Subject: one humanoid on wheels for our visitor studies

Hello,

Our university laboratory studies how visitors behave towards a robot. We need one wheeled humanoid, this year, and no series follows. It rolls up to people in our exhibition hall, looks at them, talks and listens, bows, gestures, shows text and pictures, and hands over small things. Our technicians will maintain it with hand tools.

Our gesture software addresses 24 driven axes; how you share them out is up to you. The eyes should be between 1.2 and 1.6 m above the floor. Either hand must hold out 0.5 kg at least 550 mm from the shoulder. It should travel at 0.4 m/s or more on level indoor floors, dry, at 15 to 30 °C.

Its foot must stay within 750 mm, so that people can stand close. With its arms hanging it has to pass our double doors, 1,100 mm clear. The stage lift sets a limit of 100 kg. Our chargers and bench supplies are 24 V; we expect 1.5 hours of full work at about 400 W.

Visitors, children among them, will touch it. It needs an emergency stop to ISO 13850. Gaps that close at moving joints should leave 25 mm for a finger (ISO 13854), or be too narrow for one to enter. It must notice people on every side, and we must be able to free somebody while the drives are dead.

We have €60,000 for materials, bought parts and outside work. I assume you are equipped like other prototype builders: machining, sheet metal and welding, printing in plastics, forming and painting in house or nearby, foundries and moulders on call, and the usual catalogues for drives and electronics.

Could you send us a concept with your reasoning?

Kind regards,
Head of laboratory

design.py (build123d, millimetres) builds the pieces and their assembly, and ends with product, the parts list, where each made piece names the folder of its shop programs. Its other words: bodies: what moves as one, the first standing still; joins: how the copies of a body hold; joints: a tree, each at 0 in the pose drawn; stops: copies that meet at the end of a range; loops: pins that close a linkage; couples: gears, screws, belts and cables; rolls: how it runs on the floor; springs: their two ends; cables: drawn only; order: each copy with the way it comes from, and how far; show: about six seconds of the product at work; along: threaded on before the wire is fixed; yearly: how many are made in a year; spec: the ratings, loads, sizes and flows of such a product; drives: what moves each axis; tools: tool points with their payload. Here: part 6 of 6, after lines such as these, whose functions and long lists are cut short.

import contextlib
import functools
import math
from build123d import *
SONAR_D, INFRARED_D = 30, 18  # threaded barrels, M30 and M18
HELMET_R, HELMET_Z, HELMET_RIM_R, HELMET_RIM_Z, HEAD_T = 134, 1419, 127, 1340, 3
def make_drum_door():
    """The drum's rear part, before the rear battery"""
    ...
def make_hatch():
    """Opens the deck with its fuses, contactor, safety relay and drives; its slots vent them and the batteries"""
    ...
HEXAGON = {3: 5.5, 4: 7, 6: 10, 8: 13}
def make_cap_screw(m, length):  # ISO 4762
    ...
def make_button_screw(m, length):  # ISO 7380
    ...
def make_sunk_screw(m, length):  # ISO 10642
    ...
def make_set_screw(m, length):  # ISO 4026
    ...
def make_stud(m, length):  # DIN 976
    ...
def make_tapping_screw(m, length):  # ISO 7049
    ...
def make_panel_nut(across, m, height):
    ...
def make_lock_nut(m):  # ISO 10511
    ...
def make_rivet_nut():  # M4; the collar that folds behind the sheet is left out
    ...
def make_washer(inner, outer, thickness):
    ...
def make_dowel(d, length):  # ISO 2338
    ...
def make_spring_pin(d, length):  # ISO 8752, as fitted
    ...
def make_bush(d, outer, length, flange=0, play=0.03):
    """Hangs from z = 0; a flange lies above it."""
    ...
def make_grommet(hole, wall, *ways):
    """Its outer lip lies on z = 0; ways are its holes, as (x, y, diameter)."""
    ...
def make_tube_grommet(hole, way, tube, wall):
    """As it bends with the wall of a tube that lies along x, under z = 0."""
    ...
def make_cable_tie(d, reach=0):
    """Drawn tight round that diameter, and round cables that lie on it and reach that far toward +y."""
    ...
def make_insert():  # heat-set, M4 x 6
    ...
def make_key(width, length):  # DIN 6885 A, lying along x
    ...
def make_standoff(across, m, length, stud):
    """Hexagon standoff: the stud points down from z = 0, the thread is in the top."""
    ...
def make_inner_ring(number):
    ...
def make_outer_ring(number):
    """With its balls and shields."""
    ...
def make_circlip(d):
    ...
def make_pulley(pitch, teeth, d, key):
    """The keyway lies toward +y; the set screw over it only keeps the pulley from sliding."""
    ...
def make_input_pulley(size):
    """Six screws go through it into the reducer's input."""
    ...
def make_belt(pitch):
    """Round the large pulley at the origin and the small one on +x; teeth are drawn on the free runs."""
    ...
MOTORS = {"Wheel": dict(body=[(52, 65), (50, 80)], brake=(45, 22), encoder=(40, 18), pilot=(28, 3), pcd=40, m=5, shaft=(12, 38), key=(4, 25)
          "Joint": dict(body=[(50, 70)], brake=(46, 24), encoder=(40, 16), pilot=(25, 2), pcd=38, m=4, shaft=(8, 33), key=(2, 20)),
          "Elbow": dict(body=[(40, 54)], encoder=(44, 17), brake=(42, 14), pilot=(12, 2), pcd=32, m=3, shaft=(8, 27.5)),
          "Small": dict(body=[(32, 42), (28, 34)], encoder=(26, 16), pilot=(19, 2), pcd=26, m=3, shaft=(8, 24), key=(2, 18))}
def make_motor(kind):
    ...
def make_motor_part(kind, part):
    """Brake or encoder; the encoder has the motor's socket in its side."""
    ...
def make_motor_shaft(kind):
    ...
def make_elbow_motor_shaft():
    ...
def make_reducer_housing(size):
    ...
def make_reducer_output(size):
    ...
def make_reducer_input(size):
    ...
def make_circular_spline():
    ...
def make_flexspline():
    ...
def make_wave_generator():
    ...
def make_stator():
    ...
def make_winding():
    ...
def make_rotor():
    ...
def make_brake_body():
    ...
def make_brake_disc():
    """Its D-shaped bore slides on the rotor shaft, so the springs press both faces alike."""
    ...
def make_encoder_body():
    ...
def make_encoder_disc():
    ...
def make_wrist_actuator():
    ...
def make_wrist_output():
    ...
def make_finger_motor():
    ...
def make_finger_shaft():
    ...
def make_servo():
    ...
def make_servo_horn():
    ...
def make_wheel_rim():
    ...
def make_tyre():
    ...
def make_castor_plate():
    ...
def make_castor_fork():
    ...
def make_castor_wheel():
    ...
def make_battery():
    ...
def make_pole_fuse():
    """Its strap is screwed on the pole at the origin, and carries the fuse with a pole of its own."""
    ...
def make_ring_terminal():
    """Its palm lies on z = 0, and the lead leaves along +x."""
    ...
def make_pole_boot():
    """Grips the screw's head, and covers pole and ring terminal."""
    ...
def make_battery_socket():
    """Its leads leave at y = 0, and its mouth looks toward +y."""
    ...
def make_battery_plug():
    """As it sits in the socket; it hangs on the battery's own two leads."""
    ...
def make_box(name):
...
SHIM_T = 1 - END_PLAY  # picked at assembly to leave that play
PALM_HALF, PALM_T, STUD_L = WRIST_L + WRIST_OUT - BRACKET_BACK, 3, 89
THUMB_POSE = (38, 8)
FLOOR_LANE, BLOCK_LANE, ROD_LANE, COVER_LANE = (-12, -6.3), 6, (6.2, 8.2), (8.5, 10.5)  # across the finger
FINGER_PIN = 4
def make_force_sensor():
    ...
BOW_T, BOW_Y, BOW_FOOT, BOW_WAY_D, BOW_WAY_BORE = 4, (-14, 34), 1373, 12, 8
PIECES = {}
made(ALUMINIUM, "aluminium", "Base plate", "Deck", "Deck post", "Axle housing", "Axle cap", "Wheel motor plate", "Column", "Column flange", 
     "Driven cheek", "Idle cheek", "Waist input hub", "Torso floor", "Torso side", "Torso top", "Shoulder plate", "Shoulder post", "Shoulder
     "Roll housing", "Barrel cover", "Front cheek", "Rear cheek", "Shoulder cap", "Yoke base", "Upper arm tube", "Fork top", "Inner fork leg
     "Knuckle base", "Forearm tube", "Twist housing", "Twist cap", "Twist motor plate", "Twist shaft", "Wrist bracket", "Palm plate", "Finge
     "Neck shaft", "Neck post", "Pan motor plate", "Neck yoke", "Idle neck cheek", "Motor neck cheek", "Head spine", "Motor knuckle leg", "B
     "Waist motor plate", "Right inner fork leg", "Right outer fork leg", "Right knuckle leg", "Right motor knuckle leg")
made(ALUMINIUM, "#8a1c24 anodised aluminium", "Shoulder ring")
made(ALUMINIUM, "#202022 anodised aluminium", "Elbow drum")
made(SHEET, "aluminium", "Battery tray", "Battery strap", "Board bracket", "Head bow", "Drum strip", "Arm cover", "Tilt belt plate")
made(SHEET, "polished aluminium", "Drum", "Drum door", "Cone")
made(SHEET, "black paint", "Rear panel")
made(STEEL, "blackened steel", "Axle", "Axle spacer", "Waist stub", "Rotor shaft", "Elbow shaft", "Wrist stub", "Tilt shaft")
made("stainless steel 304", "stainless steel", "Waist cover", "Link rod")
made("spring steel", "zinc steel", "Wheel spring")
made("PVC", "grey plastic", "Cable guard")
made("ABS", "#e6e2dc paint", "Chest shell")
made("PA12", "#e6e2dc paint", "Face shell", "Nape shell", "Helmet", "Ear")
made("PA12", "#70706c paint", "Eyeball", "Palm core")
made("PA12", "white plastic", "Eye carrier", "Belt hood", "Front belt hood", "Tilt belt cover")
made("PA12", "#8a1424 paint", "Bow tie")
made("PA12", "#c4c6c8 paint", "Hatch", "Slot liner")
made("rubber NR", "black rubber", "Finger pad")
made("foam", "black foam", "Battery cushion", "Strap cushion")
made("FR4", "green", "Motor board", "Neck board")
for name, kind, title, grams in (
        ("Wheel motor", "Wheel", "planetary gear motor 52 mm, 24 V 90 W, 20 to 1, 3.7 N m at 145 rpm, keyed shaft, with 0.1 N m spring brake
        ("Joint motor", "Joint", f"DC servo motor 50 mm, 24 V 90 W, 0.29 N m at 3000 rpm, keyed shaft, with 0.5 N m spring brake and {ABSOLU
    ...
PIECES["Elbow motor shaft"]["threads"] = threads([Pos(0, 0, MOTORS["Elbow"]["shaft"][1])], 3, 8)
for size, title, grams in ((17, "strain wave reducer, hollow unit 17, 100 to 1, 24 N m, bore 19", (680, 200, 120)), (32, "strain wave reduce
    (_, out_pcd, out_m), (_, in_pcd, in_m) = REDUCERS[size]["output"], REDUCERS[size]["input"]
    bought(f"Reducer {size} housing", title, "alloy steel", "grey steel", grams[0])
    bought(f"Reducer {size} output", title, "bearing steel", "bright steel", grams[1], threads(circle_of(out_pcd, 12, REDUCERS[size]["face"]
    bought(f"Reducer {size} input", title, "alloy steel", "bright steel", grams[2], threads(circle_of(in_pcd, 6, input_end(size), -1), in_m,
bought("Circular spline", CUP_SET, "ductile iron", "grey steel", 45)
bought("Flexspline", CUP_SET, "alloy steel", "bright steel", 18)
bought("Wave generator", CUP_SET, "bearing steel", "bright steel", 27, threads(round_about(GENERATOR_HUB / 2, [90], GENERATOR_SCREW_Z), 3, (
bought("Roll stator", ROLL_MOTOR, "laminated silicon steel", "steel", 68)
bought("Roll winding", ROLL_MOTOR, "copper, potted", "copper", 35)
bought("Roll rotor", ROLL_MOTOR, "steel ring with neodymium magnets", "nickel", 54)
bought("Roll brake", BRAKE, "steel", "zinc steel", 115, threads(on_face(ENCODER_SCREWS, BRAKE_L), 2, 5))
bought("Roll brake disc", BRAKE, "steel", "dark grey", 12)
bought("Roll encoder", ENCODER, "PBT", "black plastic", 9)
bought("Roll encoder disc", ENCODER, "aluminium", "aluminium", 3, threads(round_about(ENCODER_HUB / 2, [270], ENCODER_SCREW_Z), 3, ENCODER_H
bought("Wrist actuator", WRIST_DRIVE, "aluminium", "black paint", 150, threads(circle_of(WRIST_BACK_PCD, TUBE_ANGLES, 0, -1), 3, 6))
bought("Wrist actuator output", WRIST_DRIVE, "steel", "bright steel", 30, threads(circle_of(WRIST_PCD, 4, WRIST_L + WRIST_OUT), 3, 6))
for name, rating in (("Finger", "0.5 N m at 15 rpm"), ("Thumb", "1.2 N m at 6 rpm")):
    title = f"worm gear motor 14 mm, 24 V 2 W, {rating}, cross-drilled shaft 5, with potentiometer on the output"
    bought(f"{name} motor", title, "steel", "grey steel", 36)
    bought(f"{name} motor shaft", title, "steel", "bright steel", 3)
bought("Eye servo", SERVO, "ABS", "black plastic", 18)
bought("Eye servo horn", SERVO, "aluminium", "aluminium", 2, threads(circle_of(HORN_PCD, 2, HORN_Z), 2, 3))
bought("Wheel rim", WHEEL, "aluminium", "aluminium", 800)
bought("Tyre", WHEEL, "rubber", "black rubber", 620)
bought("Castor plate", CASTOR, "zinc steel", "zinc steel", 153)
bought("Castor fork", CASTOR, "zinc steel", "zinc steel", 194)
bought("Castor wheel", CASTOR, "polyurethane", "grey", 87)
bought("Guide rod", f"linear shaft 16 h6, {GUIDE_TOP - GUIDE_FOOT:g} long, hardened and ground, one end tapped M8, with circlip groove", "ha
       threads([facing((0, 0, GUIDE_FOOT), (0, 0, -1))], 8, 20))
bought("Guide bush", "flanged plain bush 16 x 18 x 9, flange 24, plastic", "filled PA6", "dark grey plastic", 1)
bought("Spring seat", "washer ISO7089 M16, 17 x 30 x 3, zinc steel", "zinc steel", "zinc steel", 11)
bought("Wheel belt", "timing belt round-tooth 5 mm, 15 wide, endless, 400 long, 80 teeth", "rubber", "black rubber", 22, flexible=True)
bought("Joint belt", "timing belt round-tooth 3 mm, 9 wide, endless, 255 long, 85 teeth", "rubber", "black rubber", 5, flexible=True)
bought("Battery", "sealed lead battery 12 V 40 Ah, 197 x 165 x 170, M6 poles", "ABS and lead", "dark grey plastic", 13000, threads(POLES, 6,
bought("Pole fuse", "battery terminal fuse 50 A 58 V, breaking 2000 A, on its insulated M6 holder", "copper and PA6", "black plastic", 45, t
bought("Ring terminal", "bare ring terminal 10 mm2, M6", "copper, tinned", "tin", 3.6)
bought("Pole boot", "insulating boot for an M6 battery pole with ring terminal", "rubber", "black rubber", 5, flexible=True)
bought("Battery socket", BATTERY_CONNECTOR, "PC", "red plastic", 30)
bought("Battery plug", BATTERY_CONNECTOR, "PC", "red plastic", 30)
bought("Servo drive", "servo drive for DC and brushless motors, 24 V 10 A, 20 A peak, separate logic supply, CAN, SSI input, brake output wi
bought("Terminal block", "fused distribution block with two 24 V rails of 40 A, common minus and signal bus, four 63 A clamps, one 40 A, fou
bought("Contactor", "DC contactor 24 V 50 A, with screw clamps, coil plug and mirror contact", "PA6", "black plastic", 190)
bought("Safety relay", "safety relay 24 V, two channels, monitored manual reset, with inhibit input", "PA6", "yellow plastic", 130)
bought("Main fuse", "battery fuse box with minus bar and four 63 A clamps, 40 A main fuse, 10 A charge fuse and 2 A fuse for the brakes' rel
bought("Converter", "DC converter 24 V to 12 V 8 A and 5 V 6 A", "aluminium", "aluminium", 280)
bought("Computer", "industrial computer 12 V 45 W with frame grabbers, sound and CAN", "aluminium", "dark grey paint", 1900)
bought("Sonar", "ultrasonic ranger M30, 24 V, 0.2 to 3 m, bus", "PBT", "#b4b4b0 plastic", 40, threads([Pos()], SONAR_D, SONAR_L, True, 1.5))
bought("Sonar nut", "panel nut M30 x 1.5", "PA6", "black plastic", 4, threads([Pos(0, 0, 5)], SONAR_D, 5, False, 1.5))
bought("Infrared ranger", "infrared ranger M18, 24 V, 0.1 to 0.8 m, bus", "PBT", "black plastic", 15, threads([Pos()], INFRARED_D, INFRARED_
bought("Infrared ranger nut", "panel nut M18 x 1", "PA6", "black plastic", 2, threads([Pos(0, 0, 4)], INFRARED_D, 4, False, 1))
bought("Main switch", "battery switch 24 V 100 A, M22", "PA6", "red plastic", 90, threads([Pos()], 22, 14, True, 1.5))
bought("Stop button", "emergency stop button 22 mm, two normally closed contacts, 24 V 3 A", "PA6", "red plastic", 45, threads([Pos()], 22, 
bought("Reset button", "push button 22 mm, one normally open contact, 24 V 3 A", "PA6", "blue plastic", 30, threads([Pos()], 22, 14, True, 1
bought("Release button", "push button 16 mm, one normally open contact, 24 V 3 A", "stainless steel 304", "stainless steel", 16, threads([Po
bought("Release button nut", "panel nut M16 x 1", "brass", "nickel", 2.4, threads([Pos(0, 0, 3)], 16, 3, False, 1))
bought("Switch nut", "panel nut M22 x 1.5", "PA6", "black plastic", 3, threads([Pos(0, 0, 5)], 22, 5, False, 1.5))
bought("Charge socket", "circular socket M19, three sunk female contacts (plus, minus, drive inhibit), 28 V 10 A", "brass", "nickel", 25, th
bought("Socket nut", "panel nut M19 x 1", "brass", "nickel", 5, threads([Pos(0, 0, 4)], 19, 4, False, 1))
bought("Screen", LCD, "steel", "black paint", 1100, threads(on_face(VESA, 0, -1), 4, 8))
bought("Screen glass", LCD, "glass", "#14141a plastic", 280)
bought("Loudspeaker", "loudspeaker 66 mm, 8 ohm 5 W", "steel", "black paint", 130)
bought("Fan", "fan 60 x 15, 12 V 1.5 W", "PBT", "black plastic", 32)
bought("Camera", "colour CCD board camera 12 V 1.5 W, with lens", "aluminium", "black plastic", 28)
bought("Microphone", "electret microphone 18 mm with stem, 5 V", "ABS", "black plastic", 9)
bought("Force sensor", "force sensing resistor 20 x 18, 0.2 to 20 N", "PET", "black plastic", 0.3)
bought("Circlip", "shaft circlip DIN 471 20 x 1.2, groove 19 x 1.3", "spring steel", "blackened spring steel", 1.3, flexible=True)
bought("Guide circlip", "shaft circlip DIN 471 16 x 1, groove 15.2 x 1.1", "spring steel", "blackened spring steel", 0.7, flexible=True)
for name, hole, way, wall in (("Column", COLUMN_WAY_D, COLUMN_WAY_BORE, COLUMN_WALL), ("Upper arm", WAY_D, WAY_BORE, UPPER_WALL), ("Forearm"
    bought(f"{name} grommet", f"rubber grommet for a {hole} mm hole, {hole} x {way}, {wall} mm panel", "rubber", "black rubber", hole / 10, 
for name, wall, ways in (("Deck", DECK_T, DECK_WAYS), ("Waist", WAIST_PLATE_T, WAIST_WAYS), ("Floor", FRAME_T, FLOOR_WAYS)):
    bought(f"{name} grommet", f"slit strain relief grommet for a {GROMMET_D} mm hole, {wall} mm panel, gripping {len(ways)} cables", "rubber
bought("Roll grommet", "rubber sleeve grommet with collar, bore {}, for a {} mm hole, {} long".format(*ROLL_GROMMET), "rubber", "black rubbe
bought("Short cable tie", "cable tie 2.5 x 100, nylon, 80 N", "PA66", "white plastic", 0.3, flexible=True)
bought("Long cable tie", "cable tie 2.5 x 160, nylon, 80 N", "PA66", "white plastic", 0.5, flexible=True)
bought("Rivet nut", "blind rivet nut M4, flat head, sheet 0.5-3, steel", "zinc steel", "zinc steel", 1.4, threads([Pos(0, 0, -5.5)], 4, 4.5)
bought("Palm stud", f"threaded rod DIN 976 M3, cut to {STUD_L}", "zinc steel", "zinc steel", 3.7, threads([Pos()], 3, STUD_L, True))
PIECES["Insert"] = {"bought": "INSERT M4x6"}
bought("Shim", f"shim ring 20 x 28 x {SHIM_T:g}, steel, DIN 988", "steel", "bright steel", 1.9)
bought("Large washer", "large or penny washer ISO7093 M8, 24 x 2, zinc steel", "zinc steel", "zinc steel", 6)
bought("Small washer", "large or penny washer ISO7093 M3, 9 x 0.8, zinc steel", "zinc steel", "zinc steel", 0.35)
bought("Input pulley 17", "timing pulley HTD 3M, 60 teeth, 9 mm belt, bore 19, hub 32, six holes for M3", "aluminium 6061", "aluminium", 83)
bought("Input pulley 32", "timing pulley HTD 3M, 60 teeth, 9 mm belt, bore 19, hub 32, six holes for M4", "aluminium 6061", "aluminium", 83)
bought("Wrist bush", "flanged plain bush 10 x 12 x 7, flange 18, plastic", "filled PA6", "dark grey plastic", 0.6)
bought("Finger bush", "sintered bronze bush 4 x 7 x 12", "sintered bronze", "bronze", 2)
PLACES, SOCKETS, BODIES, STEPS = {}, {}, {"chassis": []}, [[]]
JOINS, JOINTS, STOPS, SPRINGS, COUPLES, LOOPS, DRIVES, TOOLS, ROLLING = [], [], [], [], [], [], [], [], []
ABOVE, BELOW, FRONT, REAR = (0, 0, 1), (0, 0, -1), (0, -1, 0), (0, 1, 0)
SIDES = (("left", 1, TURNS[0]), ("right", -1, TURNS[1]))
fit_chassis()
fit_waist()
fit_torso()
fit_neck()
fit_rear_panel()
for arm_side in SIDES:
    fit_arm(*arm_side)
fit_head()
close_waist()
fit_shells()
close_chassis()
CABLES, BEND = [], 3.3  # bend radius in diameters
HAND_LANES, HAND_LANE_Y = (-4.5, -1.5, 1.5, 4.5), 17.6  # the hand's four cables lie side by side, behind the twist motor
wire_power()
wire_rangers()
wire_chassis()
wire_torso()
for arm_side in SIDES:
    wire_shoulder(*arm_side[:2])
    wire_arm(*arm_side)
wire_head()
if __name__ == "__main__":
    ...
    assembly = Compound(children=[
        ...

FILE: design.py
        *[place * make_drum_door() for place in PLACES["Drum door"]],  # Drum door
        *[place * make_hatch() for place in PLACES["Hatch"]],  # Hatch
        *[place * make_wheel_rim() for place in PLACES["Wheel rim"]],  # Wheel rim
        *[place * make_tyre() for place in PLACES["Tyre"]],  # Tyre
        *[place * make_washer(8.4, 24, 2) for place in PLACES["Large washer"]],  # Large washer
        *[place * make_bush(GUIDE_D, *GUIDE_BUSH) for place in PLACES["Guide bush"]],  # Guide bush
        *[place * make_guide_rod() for place in PLACES["Guide rod"]],  # Guide rod
        *[place * make_circlip(GUIDE_D) for place in PLACES["Guide circlip"]],  # Guide circlip
        *[place * make_washer(*GUIDE_WASHER) for place in PLACES["Spring seat"]],  # Spring seat
        *[place * make_motor("Wheel") for place in PLACES["Wheel motor"]],  # Wheel motor
        *[place * make_motor_part("Wheel", "brake") for place in PLACES["Wheel motor brake"]],  # Wheel motor brake
        *[place * make_motor_part("Wheel", "encoder") for place in PLACES["Wheel motor encoder"]],  # Wheel motor encoder
        *[place * make_motor_shaft("Wheel") for place in PLACES["Wheel motor shaft"]],  # Wheel motor shaft
        *[place * make_belt(5) for place in PLACES["Wheel belt"]],  # Wheel belt
        *[place * make_castor_plate() for place in PLACES["Castor plate"]],  # Castor plate
        *[place * make_castor_fork() for place in PLACES["Castor fork"]],  # Castor fork
        *[place * make_castor_wheel() for place in PLACES["Castor wheel"]],  # Castor wheel
        *[place * make_battery_socket() for place in PLACES["Battery socket"]],  # Battery socket
        *[place * make_battery_plug() for place in PLACES["Battery plug"]],  # Battery plug
        *[place * make_grommet(GROMMET_D, DECK_T, *DECK_WAYS) for place in PLACES["Deck grommet"]],  # Deck grommet
        *[place * make_box("Servo drive") for place in PLACES["Servo drive"]],  # Servo drive
        *[place * make_box("Terminal block") for place in PLACES["Terminal block"]],  # Terminal block
        *[place * make_box("Contactor") for place in PLACES["Contactor"]],  # Contactor
        *[place * make_box("Safety relay") for place in PLACES["Safety relay"]],  # Safety relay
        *[place * make_box("Main fuse") for place in PLACES["Main fuse"]],  # Main fuse
        *[place * make_tube_grommet(COLUMN_WAY_D, COLUMN_WAY_BORE, COLUMN_D, COLUMN_WALL) for place in PLACES["Column grommet"]],  # Column grommet
        *[place * make_rivet_nut() for place in PLACES["Rivet nut"]],  # Rivet nut
        *[place * make_main_switch() for place in PLACES["Main switch"]],  # Main switch
        *[place * make_panel_nut(28, 22, 5) for place in PLACES["Switch nut"]],  # Switch nut
        *[place * make_charge_socket() for place in PLACES["Charge socket"]],  # Charge socket
        *[place * make_panel_nut(24, 19, 4) for place in PLACES["Socket nut"]],  # Socket nut
        *[place * make_grommet(GROMMET_D, WAIST_PLATE_T, *WAIST_WAYS) for place in PLACES["Waist grommet"]],  # Waist grommet
        *[place * make_motor("Joint") for place in PLACES["Joint motor"]],  # Joint motor
        *[place * make_motor_part("Joint", "brake") for place in PLACES["Joint motor brake"]],  # Joint motor brake
        *[place * make_motor_part("Joint", "encoder") for place in PLACES["Joint motor encoder"]],  # Joint motor encoder
        *[place * make_motor_shaft("Joint") for place in PLACES["Joint motor shaft"]],  # Joint motor shaft
        *[place * make_reducer_housing(32) for place in PLACES["Reducer 32 housing"]],  # Reducer 32 housing
        *[place * make_reducer_output(32) for place in PLACES["Reducer 32 output"]],  # Reducer 32 output
        *[place * make_reducer_input(32) for place in PLACES["Reducer 32 input"]],  # Reducer 32 input
        *[place * make_input_pulley(32) for place in PLACES["Input pulley 32"]],  # Input pulley 32
        *[place * make_belt(3) for place in PLACES["Joint belt"]],  # Joint belt
        *[place * make_grommet(GROMMET_D, FRAME_T, *FLOOR_WAYS) for place in PLACES["Floor grommet"]],  # Floor grommet
        *[place * make_box("Converter") for place in PLACES["Converter"]],  # Converter
        *[place * make_box("Computer") for place in PLACES["Computer"]],  # Computer
        *[place * make_reducer_housing(17) for place in PLACES["Reducer 17 housing"]],  # Reducer 17 housing
        *[place * make_reducer_output(17) for place in PLACES["Reducer 17 output"]],  # Reducer 17 output
        *[place * make_reducer_input(17) for place in PLACES["Reducer 17 input"]],  # Reducer 17 input
        *[place * make_input_pulley(17) for place in PLACES["Input pulley 17"]],  # Input pulley 17
        *[place * make_screen() for place in PLACES["Screen"]],  # Screen
        *[place * make_screen_glass() for place in PLACES["Screen glass"]],  # Screen glass
        *[place * make_motor("Small") for place in PLACES["Neck motor"]],  # Neck motor
        *[place * make_motor_part("Small", "encoder") for place in PLACES["Neck motor encoder"]],  # Neck motor encoder
        *[place * make_motor_shaft("Small") for place in PLACES["Neck motor shaft"]],  # Neck motor shaft
        *[place * make_insert() for place in PLACES["Insert"]],  # Insert
        *[place * make_loudspeaker() for place in PLACES["Loudspeaker"]],  # Loudspeaker
        *[place * make_fan() for place in PLACES["Fan"]],  # Fan
        *[place * make_stop_button() for place in PLACES["Stop button"]],  # Stop button
        *[place * make_reset_button() for place in PLACES["Reset button"]],  # Reset button
        *[place * make_release_button() for place in PLACES["Release button"]],  # Release button
        *[place * make_panel_nut(18, 16, 3) for place in PLACES["Release button nut"]],  # Release button nut
        *[place * make_bush(*ROLL_GROMMET) for place in PLACES["Roll grommet"]],  # Roll grommet
        *[place * make_stator() for place in PLACES["Roll stator"]],  # Roll stator
        *[place * make_winding() for place in PLACES["Roll winding"]],  # Roll winding
        *[place * make_rotor() for place in PLACES["Roll rotor"]],  # Roll rotor
        *[place * make_brake_body() for place in PLACES["Roll brake"]],  # Roll brake
        *[place * make_brake_disc() for place in PLACES["Roll brake disc"]],  # Roll brake disc
        *[place * make_encoder_body() for place in PLACES["Roll encoder"]],  # Roll encoder
        *[place * make_encoder_disc() for place in PLACES["Roll encoder disc"]],  # Roll encoder disc
        *[place * make_flexspline() for place in PLACES["Flexspline"]],  # Flexspline
        *[place * make_circular_spline() for place in PLACES["Circular spline"]],  # Circular spline
        *[place * make_washer(20, 28, SHIM_T) for place in PLACES["Shim"]],  # Shim
        *[place * make_motor("Elbow") for place in PLACES["Elbow motor"]],  # Elbow motor
        *[place * make_motor_part("Elbow", "brake") for place in PLACES["Elbow motor brake"]],  # Elbow motor brake
        *[place * make_motor_part("Elbow", "encoder") for place in PLACES["Elbow motor encoder"]],  # Elbow motor encoder
        *[place * make_elbow_motor_shaft() for place in PLACES["Elbow motor shaft"]],  # Elbow motor shaft
        *[place * make_wave_generator() for place in PLACES["Wave generator"]],  # Wave generator
        *[place * make_washer(*SMALL_WASHER) for place in PLACES["Small washer"]],  # Small washer
        *[place * make_tube_grommet(WAY_D, WAY_BORE, UPPER_D, UPPER_WALL) for place in PLACES["Upper arm grommet"]],  # Upper arm grommet
        *[place * make_circlip(20) for place in PLACES["Circlip"]],  # Circlip
        *[place * make_motor("Small") for place in PLACES["Twist motor"]],  # Twist motor
        *[place * make_motor_part("Small", "encoder") for place in PLACES["Twist motor encoder"]],  # Twist motor encoder
        *[place * make_motor_shaft("Small") for place in PLACES["Twist motor shaft"]],  # Twist motor shaft
        *[place * make_cable_tie(MOTORS["Small"]["body"][0][0], HAND_LANE_Y + 1.5) for place in PLACES["Long cable tie"]],  # Long cable tie
        *[place * make_tube_grommet(WAY_D, WAY_BORE, FORE_D, FORE_WALL) for place in PLACES["Forearm grommet"]],  # Forearm grommet
        *[place * make_wrist_actuator() for place in PLACES["Wrist actuator"]],  # Wrist actuator
        *[place * make_wrist_output() for place in PLACES["Wrist actuator output"]],  # Wrist actuator output
        *[place * make_bush(10, 12, 6, 18) for place in PLACES["Wrist bush"]],  # Wrist bush
        *[place * make_finger_motor() for place in PLACES["Finger motor"]],  # Finger motor
        *[place * make_finger_shaft() for place in PLACES["Finger motor shaft"]],  # Finger motor shaft
        *[place * make_bush(FINGER_PIN, 7, 2 * BLOCK_LANE) for place in PLACES["Finger bush"]],  # Finger bush
        *[place * make_force_sensor() for place in PLACES["Force sensor"]],  # Force sensor
        *[place * make_finger_motor() for place in PLACES["Thumb motor"]],  # Thumb motor
        *[place * make_finger_shaft() for place in PLACES["Thumb motor shaft"]],  # Thumb motor shaft
        *[place * make_stud(3, STUD_L) for place in PLACES["Palm stud"]],  # Palm stud
        *[place * make_cable_tie(12) for place in PLACES["Short cable tie"]],  # Short cable tie
        *[place * make_servo() for place in PLACES["Eye servo"]],  # Eye servo
        *[place * make_servo_horn() for place in PLACES["Eye servo horn"]],  # Eye servo horn
        *[place * make_camera() for place in PLACES["Camera"]],  # Camera
        *[place * make_grommet(BOW_WAY_D, BOW_T, (0, 0, BOW_WAY_BORE)) for place in PLACES["Head grommet"]],  # Head grommet
        *[place * make_microphone() for place in PLACES["Microphone"]],  # Microphone
        *[place * make_battery() for place in PLACES["Battery"]],  # Battery
        *[place * make_pole_fuse() for place in PLACES["Pole fuse"]],  # Pole fuse
        *[place * make_ring_terminal() for place in PLACES["Ring terminal"]],  # Ring terminal
        *[place * make_pole_boot() for place in PLACES["Pole boot"]],  # Pole boot
        *[place * make_sonar() for place in PLACES["Sonar"]],  # Sonar
        *[place * make_panel_nut(36, SONAR_D, 5) for place in PLACES["Sonar nut"]],  # Sonar nut
        *[place * make_infrared_ranger() for place in PLACES["Infrared ranger"]],  # Infrared ranger
        *[place * make_panel_nut(24, INFRARED_D, 4) for place in PLACES["Infrared ranger nut"]],  # Infrared ranger nut
        *[place * make_inner_ring(688) for place in PLACES["Bearing 688 inner ring"]],  # Bearing 688 inner ring
        *[place * make_outer_ring(688) for place in PLACES["Bearing 688 outer ring"]],  # Bearing 688 outer ring
        *[place * make_inner_ring(6004) for place in PLACES["Bearing 6004 inner ring"]],  # Bearing 6004 inner ring
        *[place * make_outer_ring(6004) for place in PLACES["Bearing 6004 outer ring"]],  # Bearing 6004 outer ring
        *[place * make_inner_ring(6801) for place in PLACES["Bearing 6801 inner ring"]],  # Bearing 6801 inner ring
        *[place * make_outer_ring(6801) for place in PLACES["Bearing 6801 outer ring"]],  # Bearing 6801 outer ring
        *[place * make_inner_ring(6804) for place in PLACES["Bearing 6804 inner ring"]],  # Bearing 6804 inner ring
        *[place * make_outer_ring(6804) for place in PLACES["Bearing 6804 outer ring"]],  # Bearing 6804 outer ring
        *[place * make_inner_ring(6806) for place in PLACES["Bearing 6806 inner ring"]],  # Bearing 6806 inner ring
        *[place * make_outer_ring(6806) for place in PLACES["Bearing 6806 outer ring"]],  # Bearing 6806 outer ring
        *[place * make_button_screw(3, 5) for place in PLACES["Button screw M3x5"]],  # Button screw M3x5
        *[place * make_button_screw(3, 10) for place in PLACES["Button screw M3x10"]],  # Button screw M3x10
        *[place * make_button_screw(4, 8) for place in PLACES["Button screw M4x8"]],  # Button screw M4x8
        *[place * make_button_screw(4, 10) for place in PLACES["Button screw M4x10"]],  # Button screw M4x10
        *[place * make_button_screw(4, 12) for place in PLACES["Button screw M4x12"]],  # Button screw M4x12
        *[place * make_button_screw(4, 25) for place in PLACES["Button screw M4x25"]],  # Button screw M4x25
        *[place * make_button_screw(5, 16) for place in PLACES["Button screw M5x16"]],  # Button screw M5x16
        *[place * make_cap_screw(2, 6) for place in PLACES["Cap screw M2x6"]],  # Cap screw M2x6
        *[place * make_cap_screw(3, 5) for place in PLACES["Cap screw M3x5"]],  # Cap screw M3x5
        *[place * make_cap_screw(3, 8) for place in PLACES["Cap screw M3x8"]],  # Cap screw M3x8
        *[place * make_cap_screw(3, 10) for place in PLACES["Cap screw M3x10"]],  # Cap screw M3x10
        *[place * make_cap_screw(3, 12) for place in PLACES["Cap screw M3x12"]],  # Cap screw M3x12
        *[place * make_cap_screw(3, 16) for place in PLACES["Cap screw M3x16"]],  # Cap screw M3x16
        *[place * make_cap_screw(3, 20) for place in PLACES["Cap screw M3x20"]],  # Cap screw M3x20
        *[place * make_cap_screw(3, 22) for place in PLACES["Cap screw M3x22"]],  # Cap screw M3x22
        *[place * make_cap_screw(3, 25) for place in PLACES["Cap screw M3x25"]],  # Cap screw M3x25
        *[place * make_cap_screw(3, 30) for place in PLACES["Cap screw M3x30"]],  # Cap screw M3x30
        *[place * make_cap_screw(3, 35) for place in PLACES["Cap screw M3x35"]],  # Cap screw M3x35
        *[place * make_cap_screw(4, 8) for place in PLACES["Cap screw M4x8"]],  # Cap screw M4x8
        *[place * make_cap_screw(4, 10) for place in PLACES["Cap screw M4x10"]],  # Cap screw M4x10
        *[place * make_cap_screw(4, 12) for place in PLACES["Cap screw M4x12"]],  # Cap screw M4x12
        *[place * make_cap_screw(4, 16) for place in PLACES["Cap screw M4x16"]],  # Cap screw M4x16
        *[place * make_cap_screw(4, 20) for place in PLACES["Cap screw M4x20"]],  # Cap screw M4x20
        *[place * make_cap_screw(4, 25) for place in PLACES["Cap screw M4x25"]],  # Cap screw M4x25
        *[place * make_cap_screw(4, 30) for place in PLACES["Cap screw M4x30"]],  # Cap screw M4x30
        *[place * make_cap_screw(4, 45) for place in PLACES["Cap screw M4x45"]],  # Cap screw M4x45
        *[place * make_cap_screw(5, 12) for place in PLACES["Cap screw M5x12"]],  # Cap screw M5x12
        *[place * make_cap_screw(5, 16) for place in PLACES["Cap screw M5x16"]],  # Cap screw M5x16
        *[place * make_cap_screw(5, 20) for place in PLACES["Cap screw M5x20"]],  # Cap screw M5x20
        *[place * make_cap_screw(6, 10) for place in PLACES["Cap screw M6x10"]],  # Cap screw M6x10
        *[place * make_cap_screw(6, 12) for place in PLACES["Cap screw M6x12"]],  # Cap screw M6x12
        *[place * make_cap_screw(6, 16) for place in PLACES["Cap screw M6x16"]],  # Cap screw M6x16
        *[place * make_cap_screw(6, 20) for place in PLACES["Cap screw M6x20"]],  # Cap screw M6x20
        *[place * make_cap_screw(8, 12) for place in PLACES["Cap screw M8x12"]],  # Cap screw M8x12
        *[place * make_cap_screw(8, 16) for place in PLACES["Cap screw M8x16"]],  # Cap screw M8x16
        *[place * make_cap_screw(8, 20) for place in PLACES["Cap screw M8x20"]],  # Cap screw M8x20
        *[place * make_cap_screw(8, 25) for place in PLACES["Cap screw M8x25"]],  # Cap screw M8x25
        *[place * make_cap_screw(8, 30) for place in PLACES["Cap screw M8x30"]],  # Cap screw M8x30
        *[place * make_dowel(2, 6) for place in PLACES["Dowel 2x6"]],  # Dowel 2x6
        *[place * make_dowel(2, 14) for place in PLACES["Dowel 2x14"]],  # Dowel 2x14
        *[place * make_dowel(4, 8) for place in PLACES["Dowel 4x8"]],  # Dowel 4x8
        *[place * make_dowel(4, 16) for place in PLACES["Dowel 4x16"]],  # Dowel 4x16
        *[place * make_dowel(4, 22) for place in PLACES["Dowel 4x22"]],  # Dowel 4x22
        *[place * make_dowel(5, 16) for place in PLACES["Dowel 5x16"]],  # Dowel 5x16
        *[place * make_dowel(5, 20) for place in PLACES["Dowel 5x20"]],  # Dowel 5x20
        *[place * make_key(2, 18) for place in PLACES["Key 2x18"]],  # Key 2x18
        *[place * make_key(2, 20) for place in PLACES["Key 2x20"]],  # Key 2x20
        *[place * make_key(4, 16) for place in PLACES["Key 4x16"]],  # Key 4x16
        *[place * make_key(4, 25) for place in PLACES["Key 4x25"]],  # Key 4x25
        *[place * make_key(5, 25) for place in PLACES["Key 5x25"]],  # Key 5x25
        *[place * make_key(6, 36) for place in PLACES["Key 6x36"]],  # Key 6x36
        *[place * make_lock_nut(3) for place in PLACES["Lock nut M3"]],  # Lock nut M3
        *[place * make_lock_nut(4) for place in PLACES["Lock nut M4"]],  # Lock nut M4
        *[place * make_pulley(3, 20, 8, 2) for place in PLACES["Pulley 3M 20 bore 8"]],  # Pulley 3M 20 bore 8
        *[place * make_pulley(3, 60, 12, 4) for place in PLACES["Pulley 3M 60 bore 12"]],  # Pulley 3M 60 bore 12
        *[place * make_pulley(3, 60, 24, 4) for place in PLACES["Pulley 3M 60 bore 24"]],  # Pulley 3M 60 bore 24
        *[place * make_pulley(5, 20, 12, 4) for place in PLACES["Pulley 5M 20 bore 12"]],  # Pulley 5M 20 bore 12
        *[place * make_pulley(5, 60, 15, 5) for place in PLACES["Pulley 5M 60 bore 15"]],  # Pulley 5M 60 bore 15
        *[place * make_set_screw(3, 4) for place in PLACES["Set screw M3x4"]],  # Set screw M3x4
        *[place * make_set_screw(4, 5) for place in PLACES["Set screw M4x5"]],  # Set screw M4x5
        *[place * make_set_screw(4, 8) for place in PLACES["Set screw M4x8"]],  # Set screw M4x8
        *[place * make_set_screw(4, 10) for place in PLACES["Set screw M4x10"]],  # Set screw M4x10
        *[place * make_set_screw(5, 10) for place in PLACES["Set screw M5x10"]],  # Set screw M5x10
        *[place * make_spring_pin(2, 20) for place in PLACES["Spring pin 2x20"]],  # Spring pin 2x20
        *[place * make_spring_pin(3, 24) for place in PLACES["Spring pin 3x24"]],  # Spring pin 3x24
        *[place * make_spring_pin(5, 28) for place in PLACES["Spring pin 5x28"]],  # Spring pin 5x28
        *[place * make_standoff(HEXAGON[3], 3, 6, 3) for place in PLACES["Standoff M3x6"]],  # Standoff M3x6
        *[place * make_standoff(HEXAGON[3], 3, 50, 6) for place in PLACES["Standoff M3x50"]],  # Standoff M3x50
        *[place * make_standoff(HEXAGON[4], 4, 12, 8) for place in PLACES["Standoff M4x12"]],  # Standoff M4x12
        *[place * make_standoff(HEXAGON[4], 4, 20, 8) for place in PLACES["Standoff M4x20"]],  # Standoff M4x20
        *[place * make_standoff(HEXAGON[6], 6, 45, 10) for place in PLACES["Standoff M6x45"]],  # Standoff M6x45
        *[place * make_standoff(HEXAGON[6], 6, 70, 8) for place in PLACES["Standoff M6x70"]],  # Standoff M6x70
        *[place * make_standoff(HEXAGON[8], 8, 40, 8) for place in PLACES["Standoff M8x40"]],  # Standoff M8x40
        *[place * make_sunk_screw(2.5, 6) for place in PLACES["Sunk screw M2.5x6"]],  # Sunk screw M2.5x6
        *[place * make_sunk_screw(3, 10) for place in PLACES["Sunk screw M3x10"]],  # Sunk screw M3x10
        *[place * make_sunk_screw(4, 10) for place in PLACES["Sunk screw M4x10"]],  # Sunk screw M4x10
        *[place * make_sunk_screw(4, 12) for place in PLACES["Sunk screw M4x12"]],  # Sunk screw M4x12
        *[place * make_sunk_screw(4, 16) for place in PLACES["Sunk screw M4x16"]],  # Sunk screw M4x16
        *[place * make_sunk_screw(6, 20) for place in PLACES["Sunk screw M6x20"]],  # Sunk screw M6x20
        *[place * make_tapping_screw(2.2, 6.5) for place in PLACES["Tapping screw 2.2x6.5"]],  # Tapping screw 2.2x6.5
    ])


def both(joint, angle):
    return {f"{side} {joint}": angle for side, _, _ in SIDES}


def grip(side, closed):
    return {f"{side} finger 1": closed, f"{side} finger 2": closed, f"{side} thumb": closed - THUMB_POSE[side == "right"]}


def poses(*steps):
    pose = {entry["joint"]: 0 for entry in DRIVES if "wheel" not in entry["joint"]}
    return [{"move": (pose := pose | move), "seconds": seconds} for seconds, move in steps]


product = {
    "name": "AMI, wheeled humanoid social robot",
    "yearly": 1,
    "pieces": PIECES,
    "bodies": BODIES,
    "joins": JOINS,
    "joints": JOINTS,
    "stops": STOPS,
    "springs": SPRINGS,
    "couples": COUPLES,
    "loops": LOOPS,
    "drives": DRIVES,
    "tools": TOOLS,
    "rolls": {"along": list(FRONT), "wheels": ROLLING},

    # Rails
    #   Battery, 24 V: two 12 V 40 Ah batteries in series, each with a 50 A fuse on its plus pole and its own 50 A connector, go to the fuse box. Its 10 A fuse feeds the charge socket, so the robot charges while it is off.
    #   Logic rail, 24 V: the 40 A main fuse, the main switch, and the first rail of the deck's terminal block. It feeds the safety relay, the rangers, the converter, and the logic and encoders of all drives and boards.
    #   Motor rail, 24 V 40 A: from the first rail through the contactor to the block's second rail. The safety relay holds the contactor's coil while the stop button's two contacts are closed and no charger's plug
    #     bridges the socket's third pole to minus; once it has dropped, it waits for the reset button. Without this rail all motors and servos stop and the brakes close; twist, wrist and neck have none, and stay by friction or sink.
    #   Release rail, 24 V 2 A: from the fuse box, before the main switch, so it is live while the robot is stopped, off, too flat to drive or on its charger. Four buttons on the rear panel pass it, while they are held, through diodes
    #     to the brakes of the left arm, the waist, both wheels and the right arm; it reaches no motor. Wheels and arms then turn by hand; the waist's drive keeps its motor shorted, so that the torso only creeps.
    #   12 V, 8 A and 5 V, 6 A: from the converter to the computer, which passes them on to screen, fans, cameras and microphones.
    # Cables: their cores, what these bear, and the fuse before them; each socket of the two terminal blocks has its own fuses
    #   Batteries, fuse box, main switch and contactor: single cores of 6 mm, 10 mm2, 63 A, in ring terminals and screw clamps; fuses 50 and 40 A.
    #   Power trunk, up the column to the torso's terminal block: 12 mm, 4 x 4 mm2, 34 A, with 40 A plugs; motor rail 30 A and logic rail 15 A, each with its own minus.
    #   Signal trunk, beside it: 7 mm, 12 x 0.25 mm2, 4 A, for the CAN bus and the stop, reset and release circuits; 2 A.
    #   Each servo drive: 9 mm, with 25 A plugs; 2 x 2.5 mm2, 26 A, for the motor rail, 15 A; 4 x 0.25 mm2 for logic rail, release and CAN, 2 A.
    #   Each board: 5 mm; 2 x 0.5 mm2, 9 A, for the motor rail, 5 A; 4 x 0.14 mm2, 2 A, for logic rail, release and CAN, 1 A.
    #   Charge socket and converter: 6 mm, cores of 1 mm2, 15 A; 10 and 7.5 A. Rangers, safety relay and buttons: 3 to 5 mm, cores of 0.14 mm2 or more; 1 A, and 2 A on the release rail's 0.25 mm2.
    # Drivers
    #   Wheel motors (2) and waist motor, each with brake and encoder: the three servo drives on the deck, 10 A, set to 12 A peak; one 7 mm hybrid cable each, with 1 mm2 for the motor. The wheels' ramps are 1 m/s2.
    #   Shoulder pitch motors with brake and encoder: the lower servo drive of each torso side, set to 1.9 A lasting and 4.2 A peak, which is what the size 17 reducer bears; the same 7 mm cable.
    #   Shoulder roll motor (three 2.2 mm leads of 1.3 mm2, 6.2 A rated, 14 A peak), brake and encoder (3 mm each): the upper servo drive of each torso side, through the guard tube. The encoder also commutates it.
    #   Elbow, twist, wrist, finger and thumb motors with their position sensors, and the fingertips' force sensors: the motor board in each upper arm, whose six bridges are each limited to their motor's peak
    #     (2, 0.9, 0.65, 0.13 and 0.11 A). The controller opens the elbow's brake through a transistor, which is off while it starts, resets or has no motor rail; the release button has a second one.
    #   Neck pan and tilt motors with encoders (limited to 1 A), and the three eye servos (5 V, 2 A, made from the motor rail): the neck board in the chest; 3 mm cables.
    #   Cameras (2), microphones (2), loudspeakers (2), fans (2) and screen: the computer's own sockets.
    #   Ultrasonic and infrared rangers (16 each): two 3 mm buses from the deck's terminal block, one for the drum and one for its door.
    "cables": CABLES,
    "order": STEPS[0],
    "show": poses(
        (1.5, {"roll": 400, "neck pan": 35, "eye tilt": -8, **both("eye pan", 22), **both("shoulder roll", 8)}),
        (1.2, {"waist": 14, "neck pan": 0, "neck tilt": 14, "eye tilt": 10, **both("eye pan", 0), **both("shoulder pitch", 15), **both("elbow", 25)}),
        (1.6, {"waist": 0, "neck tilt": -8, "eye tilt": 0, "left shoulder pitch": 80, "left shoulder roll": 35, "left elbow": 85, "left forearm twist": -70, "left wrist pitch": 30}),
        (1, {"left wrist pitch": -30, "left forearm twist": -20, "neck pan": -25, **both("eye pan", -18), "right shoulder pitch": 40, "right elbow": 60, "right forearm twist": 30, "right wrist pitch": -12}),
        (1.3, {"left wrist pitch": 20, "neck tilt": 6, **grip("right", 45), **grip("left", 65)})),
    "spec": {"grams": 100000, "size": [None, None, HELMET_Z + HELMET_R], "volts": 24, "watts": 400, "run_hours": 1.5},  # power and running time at full work are estimates
}
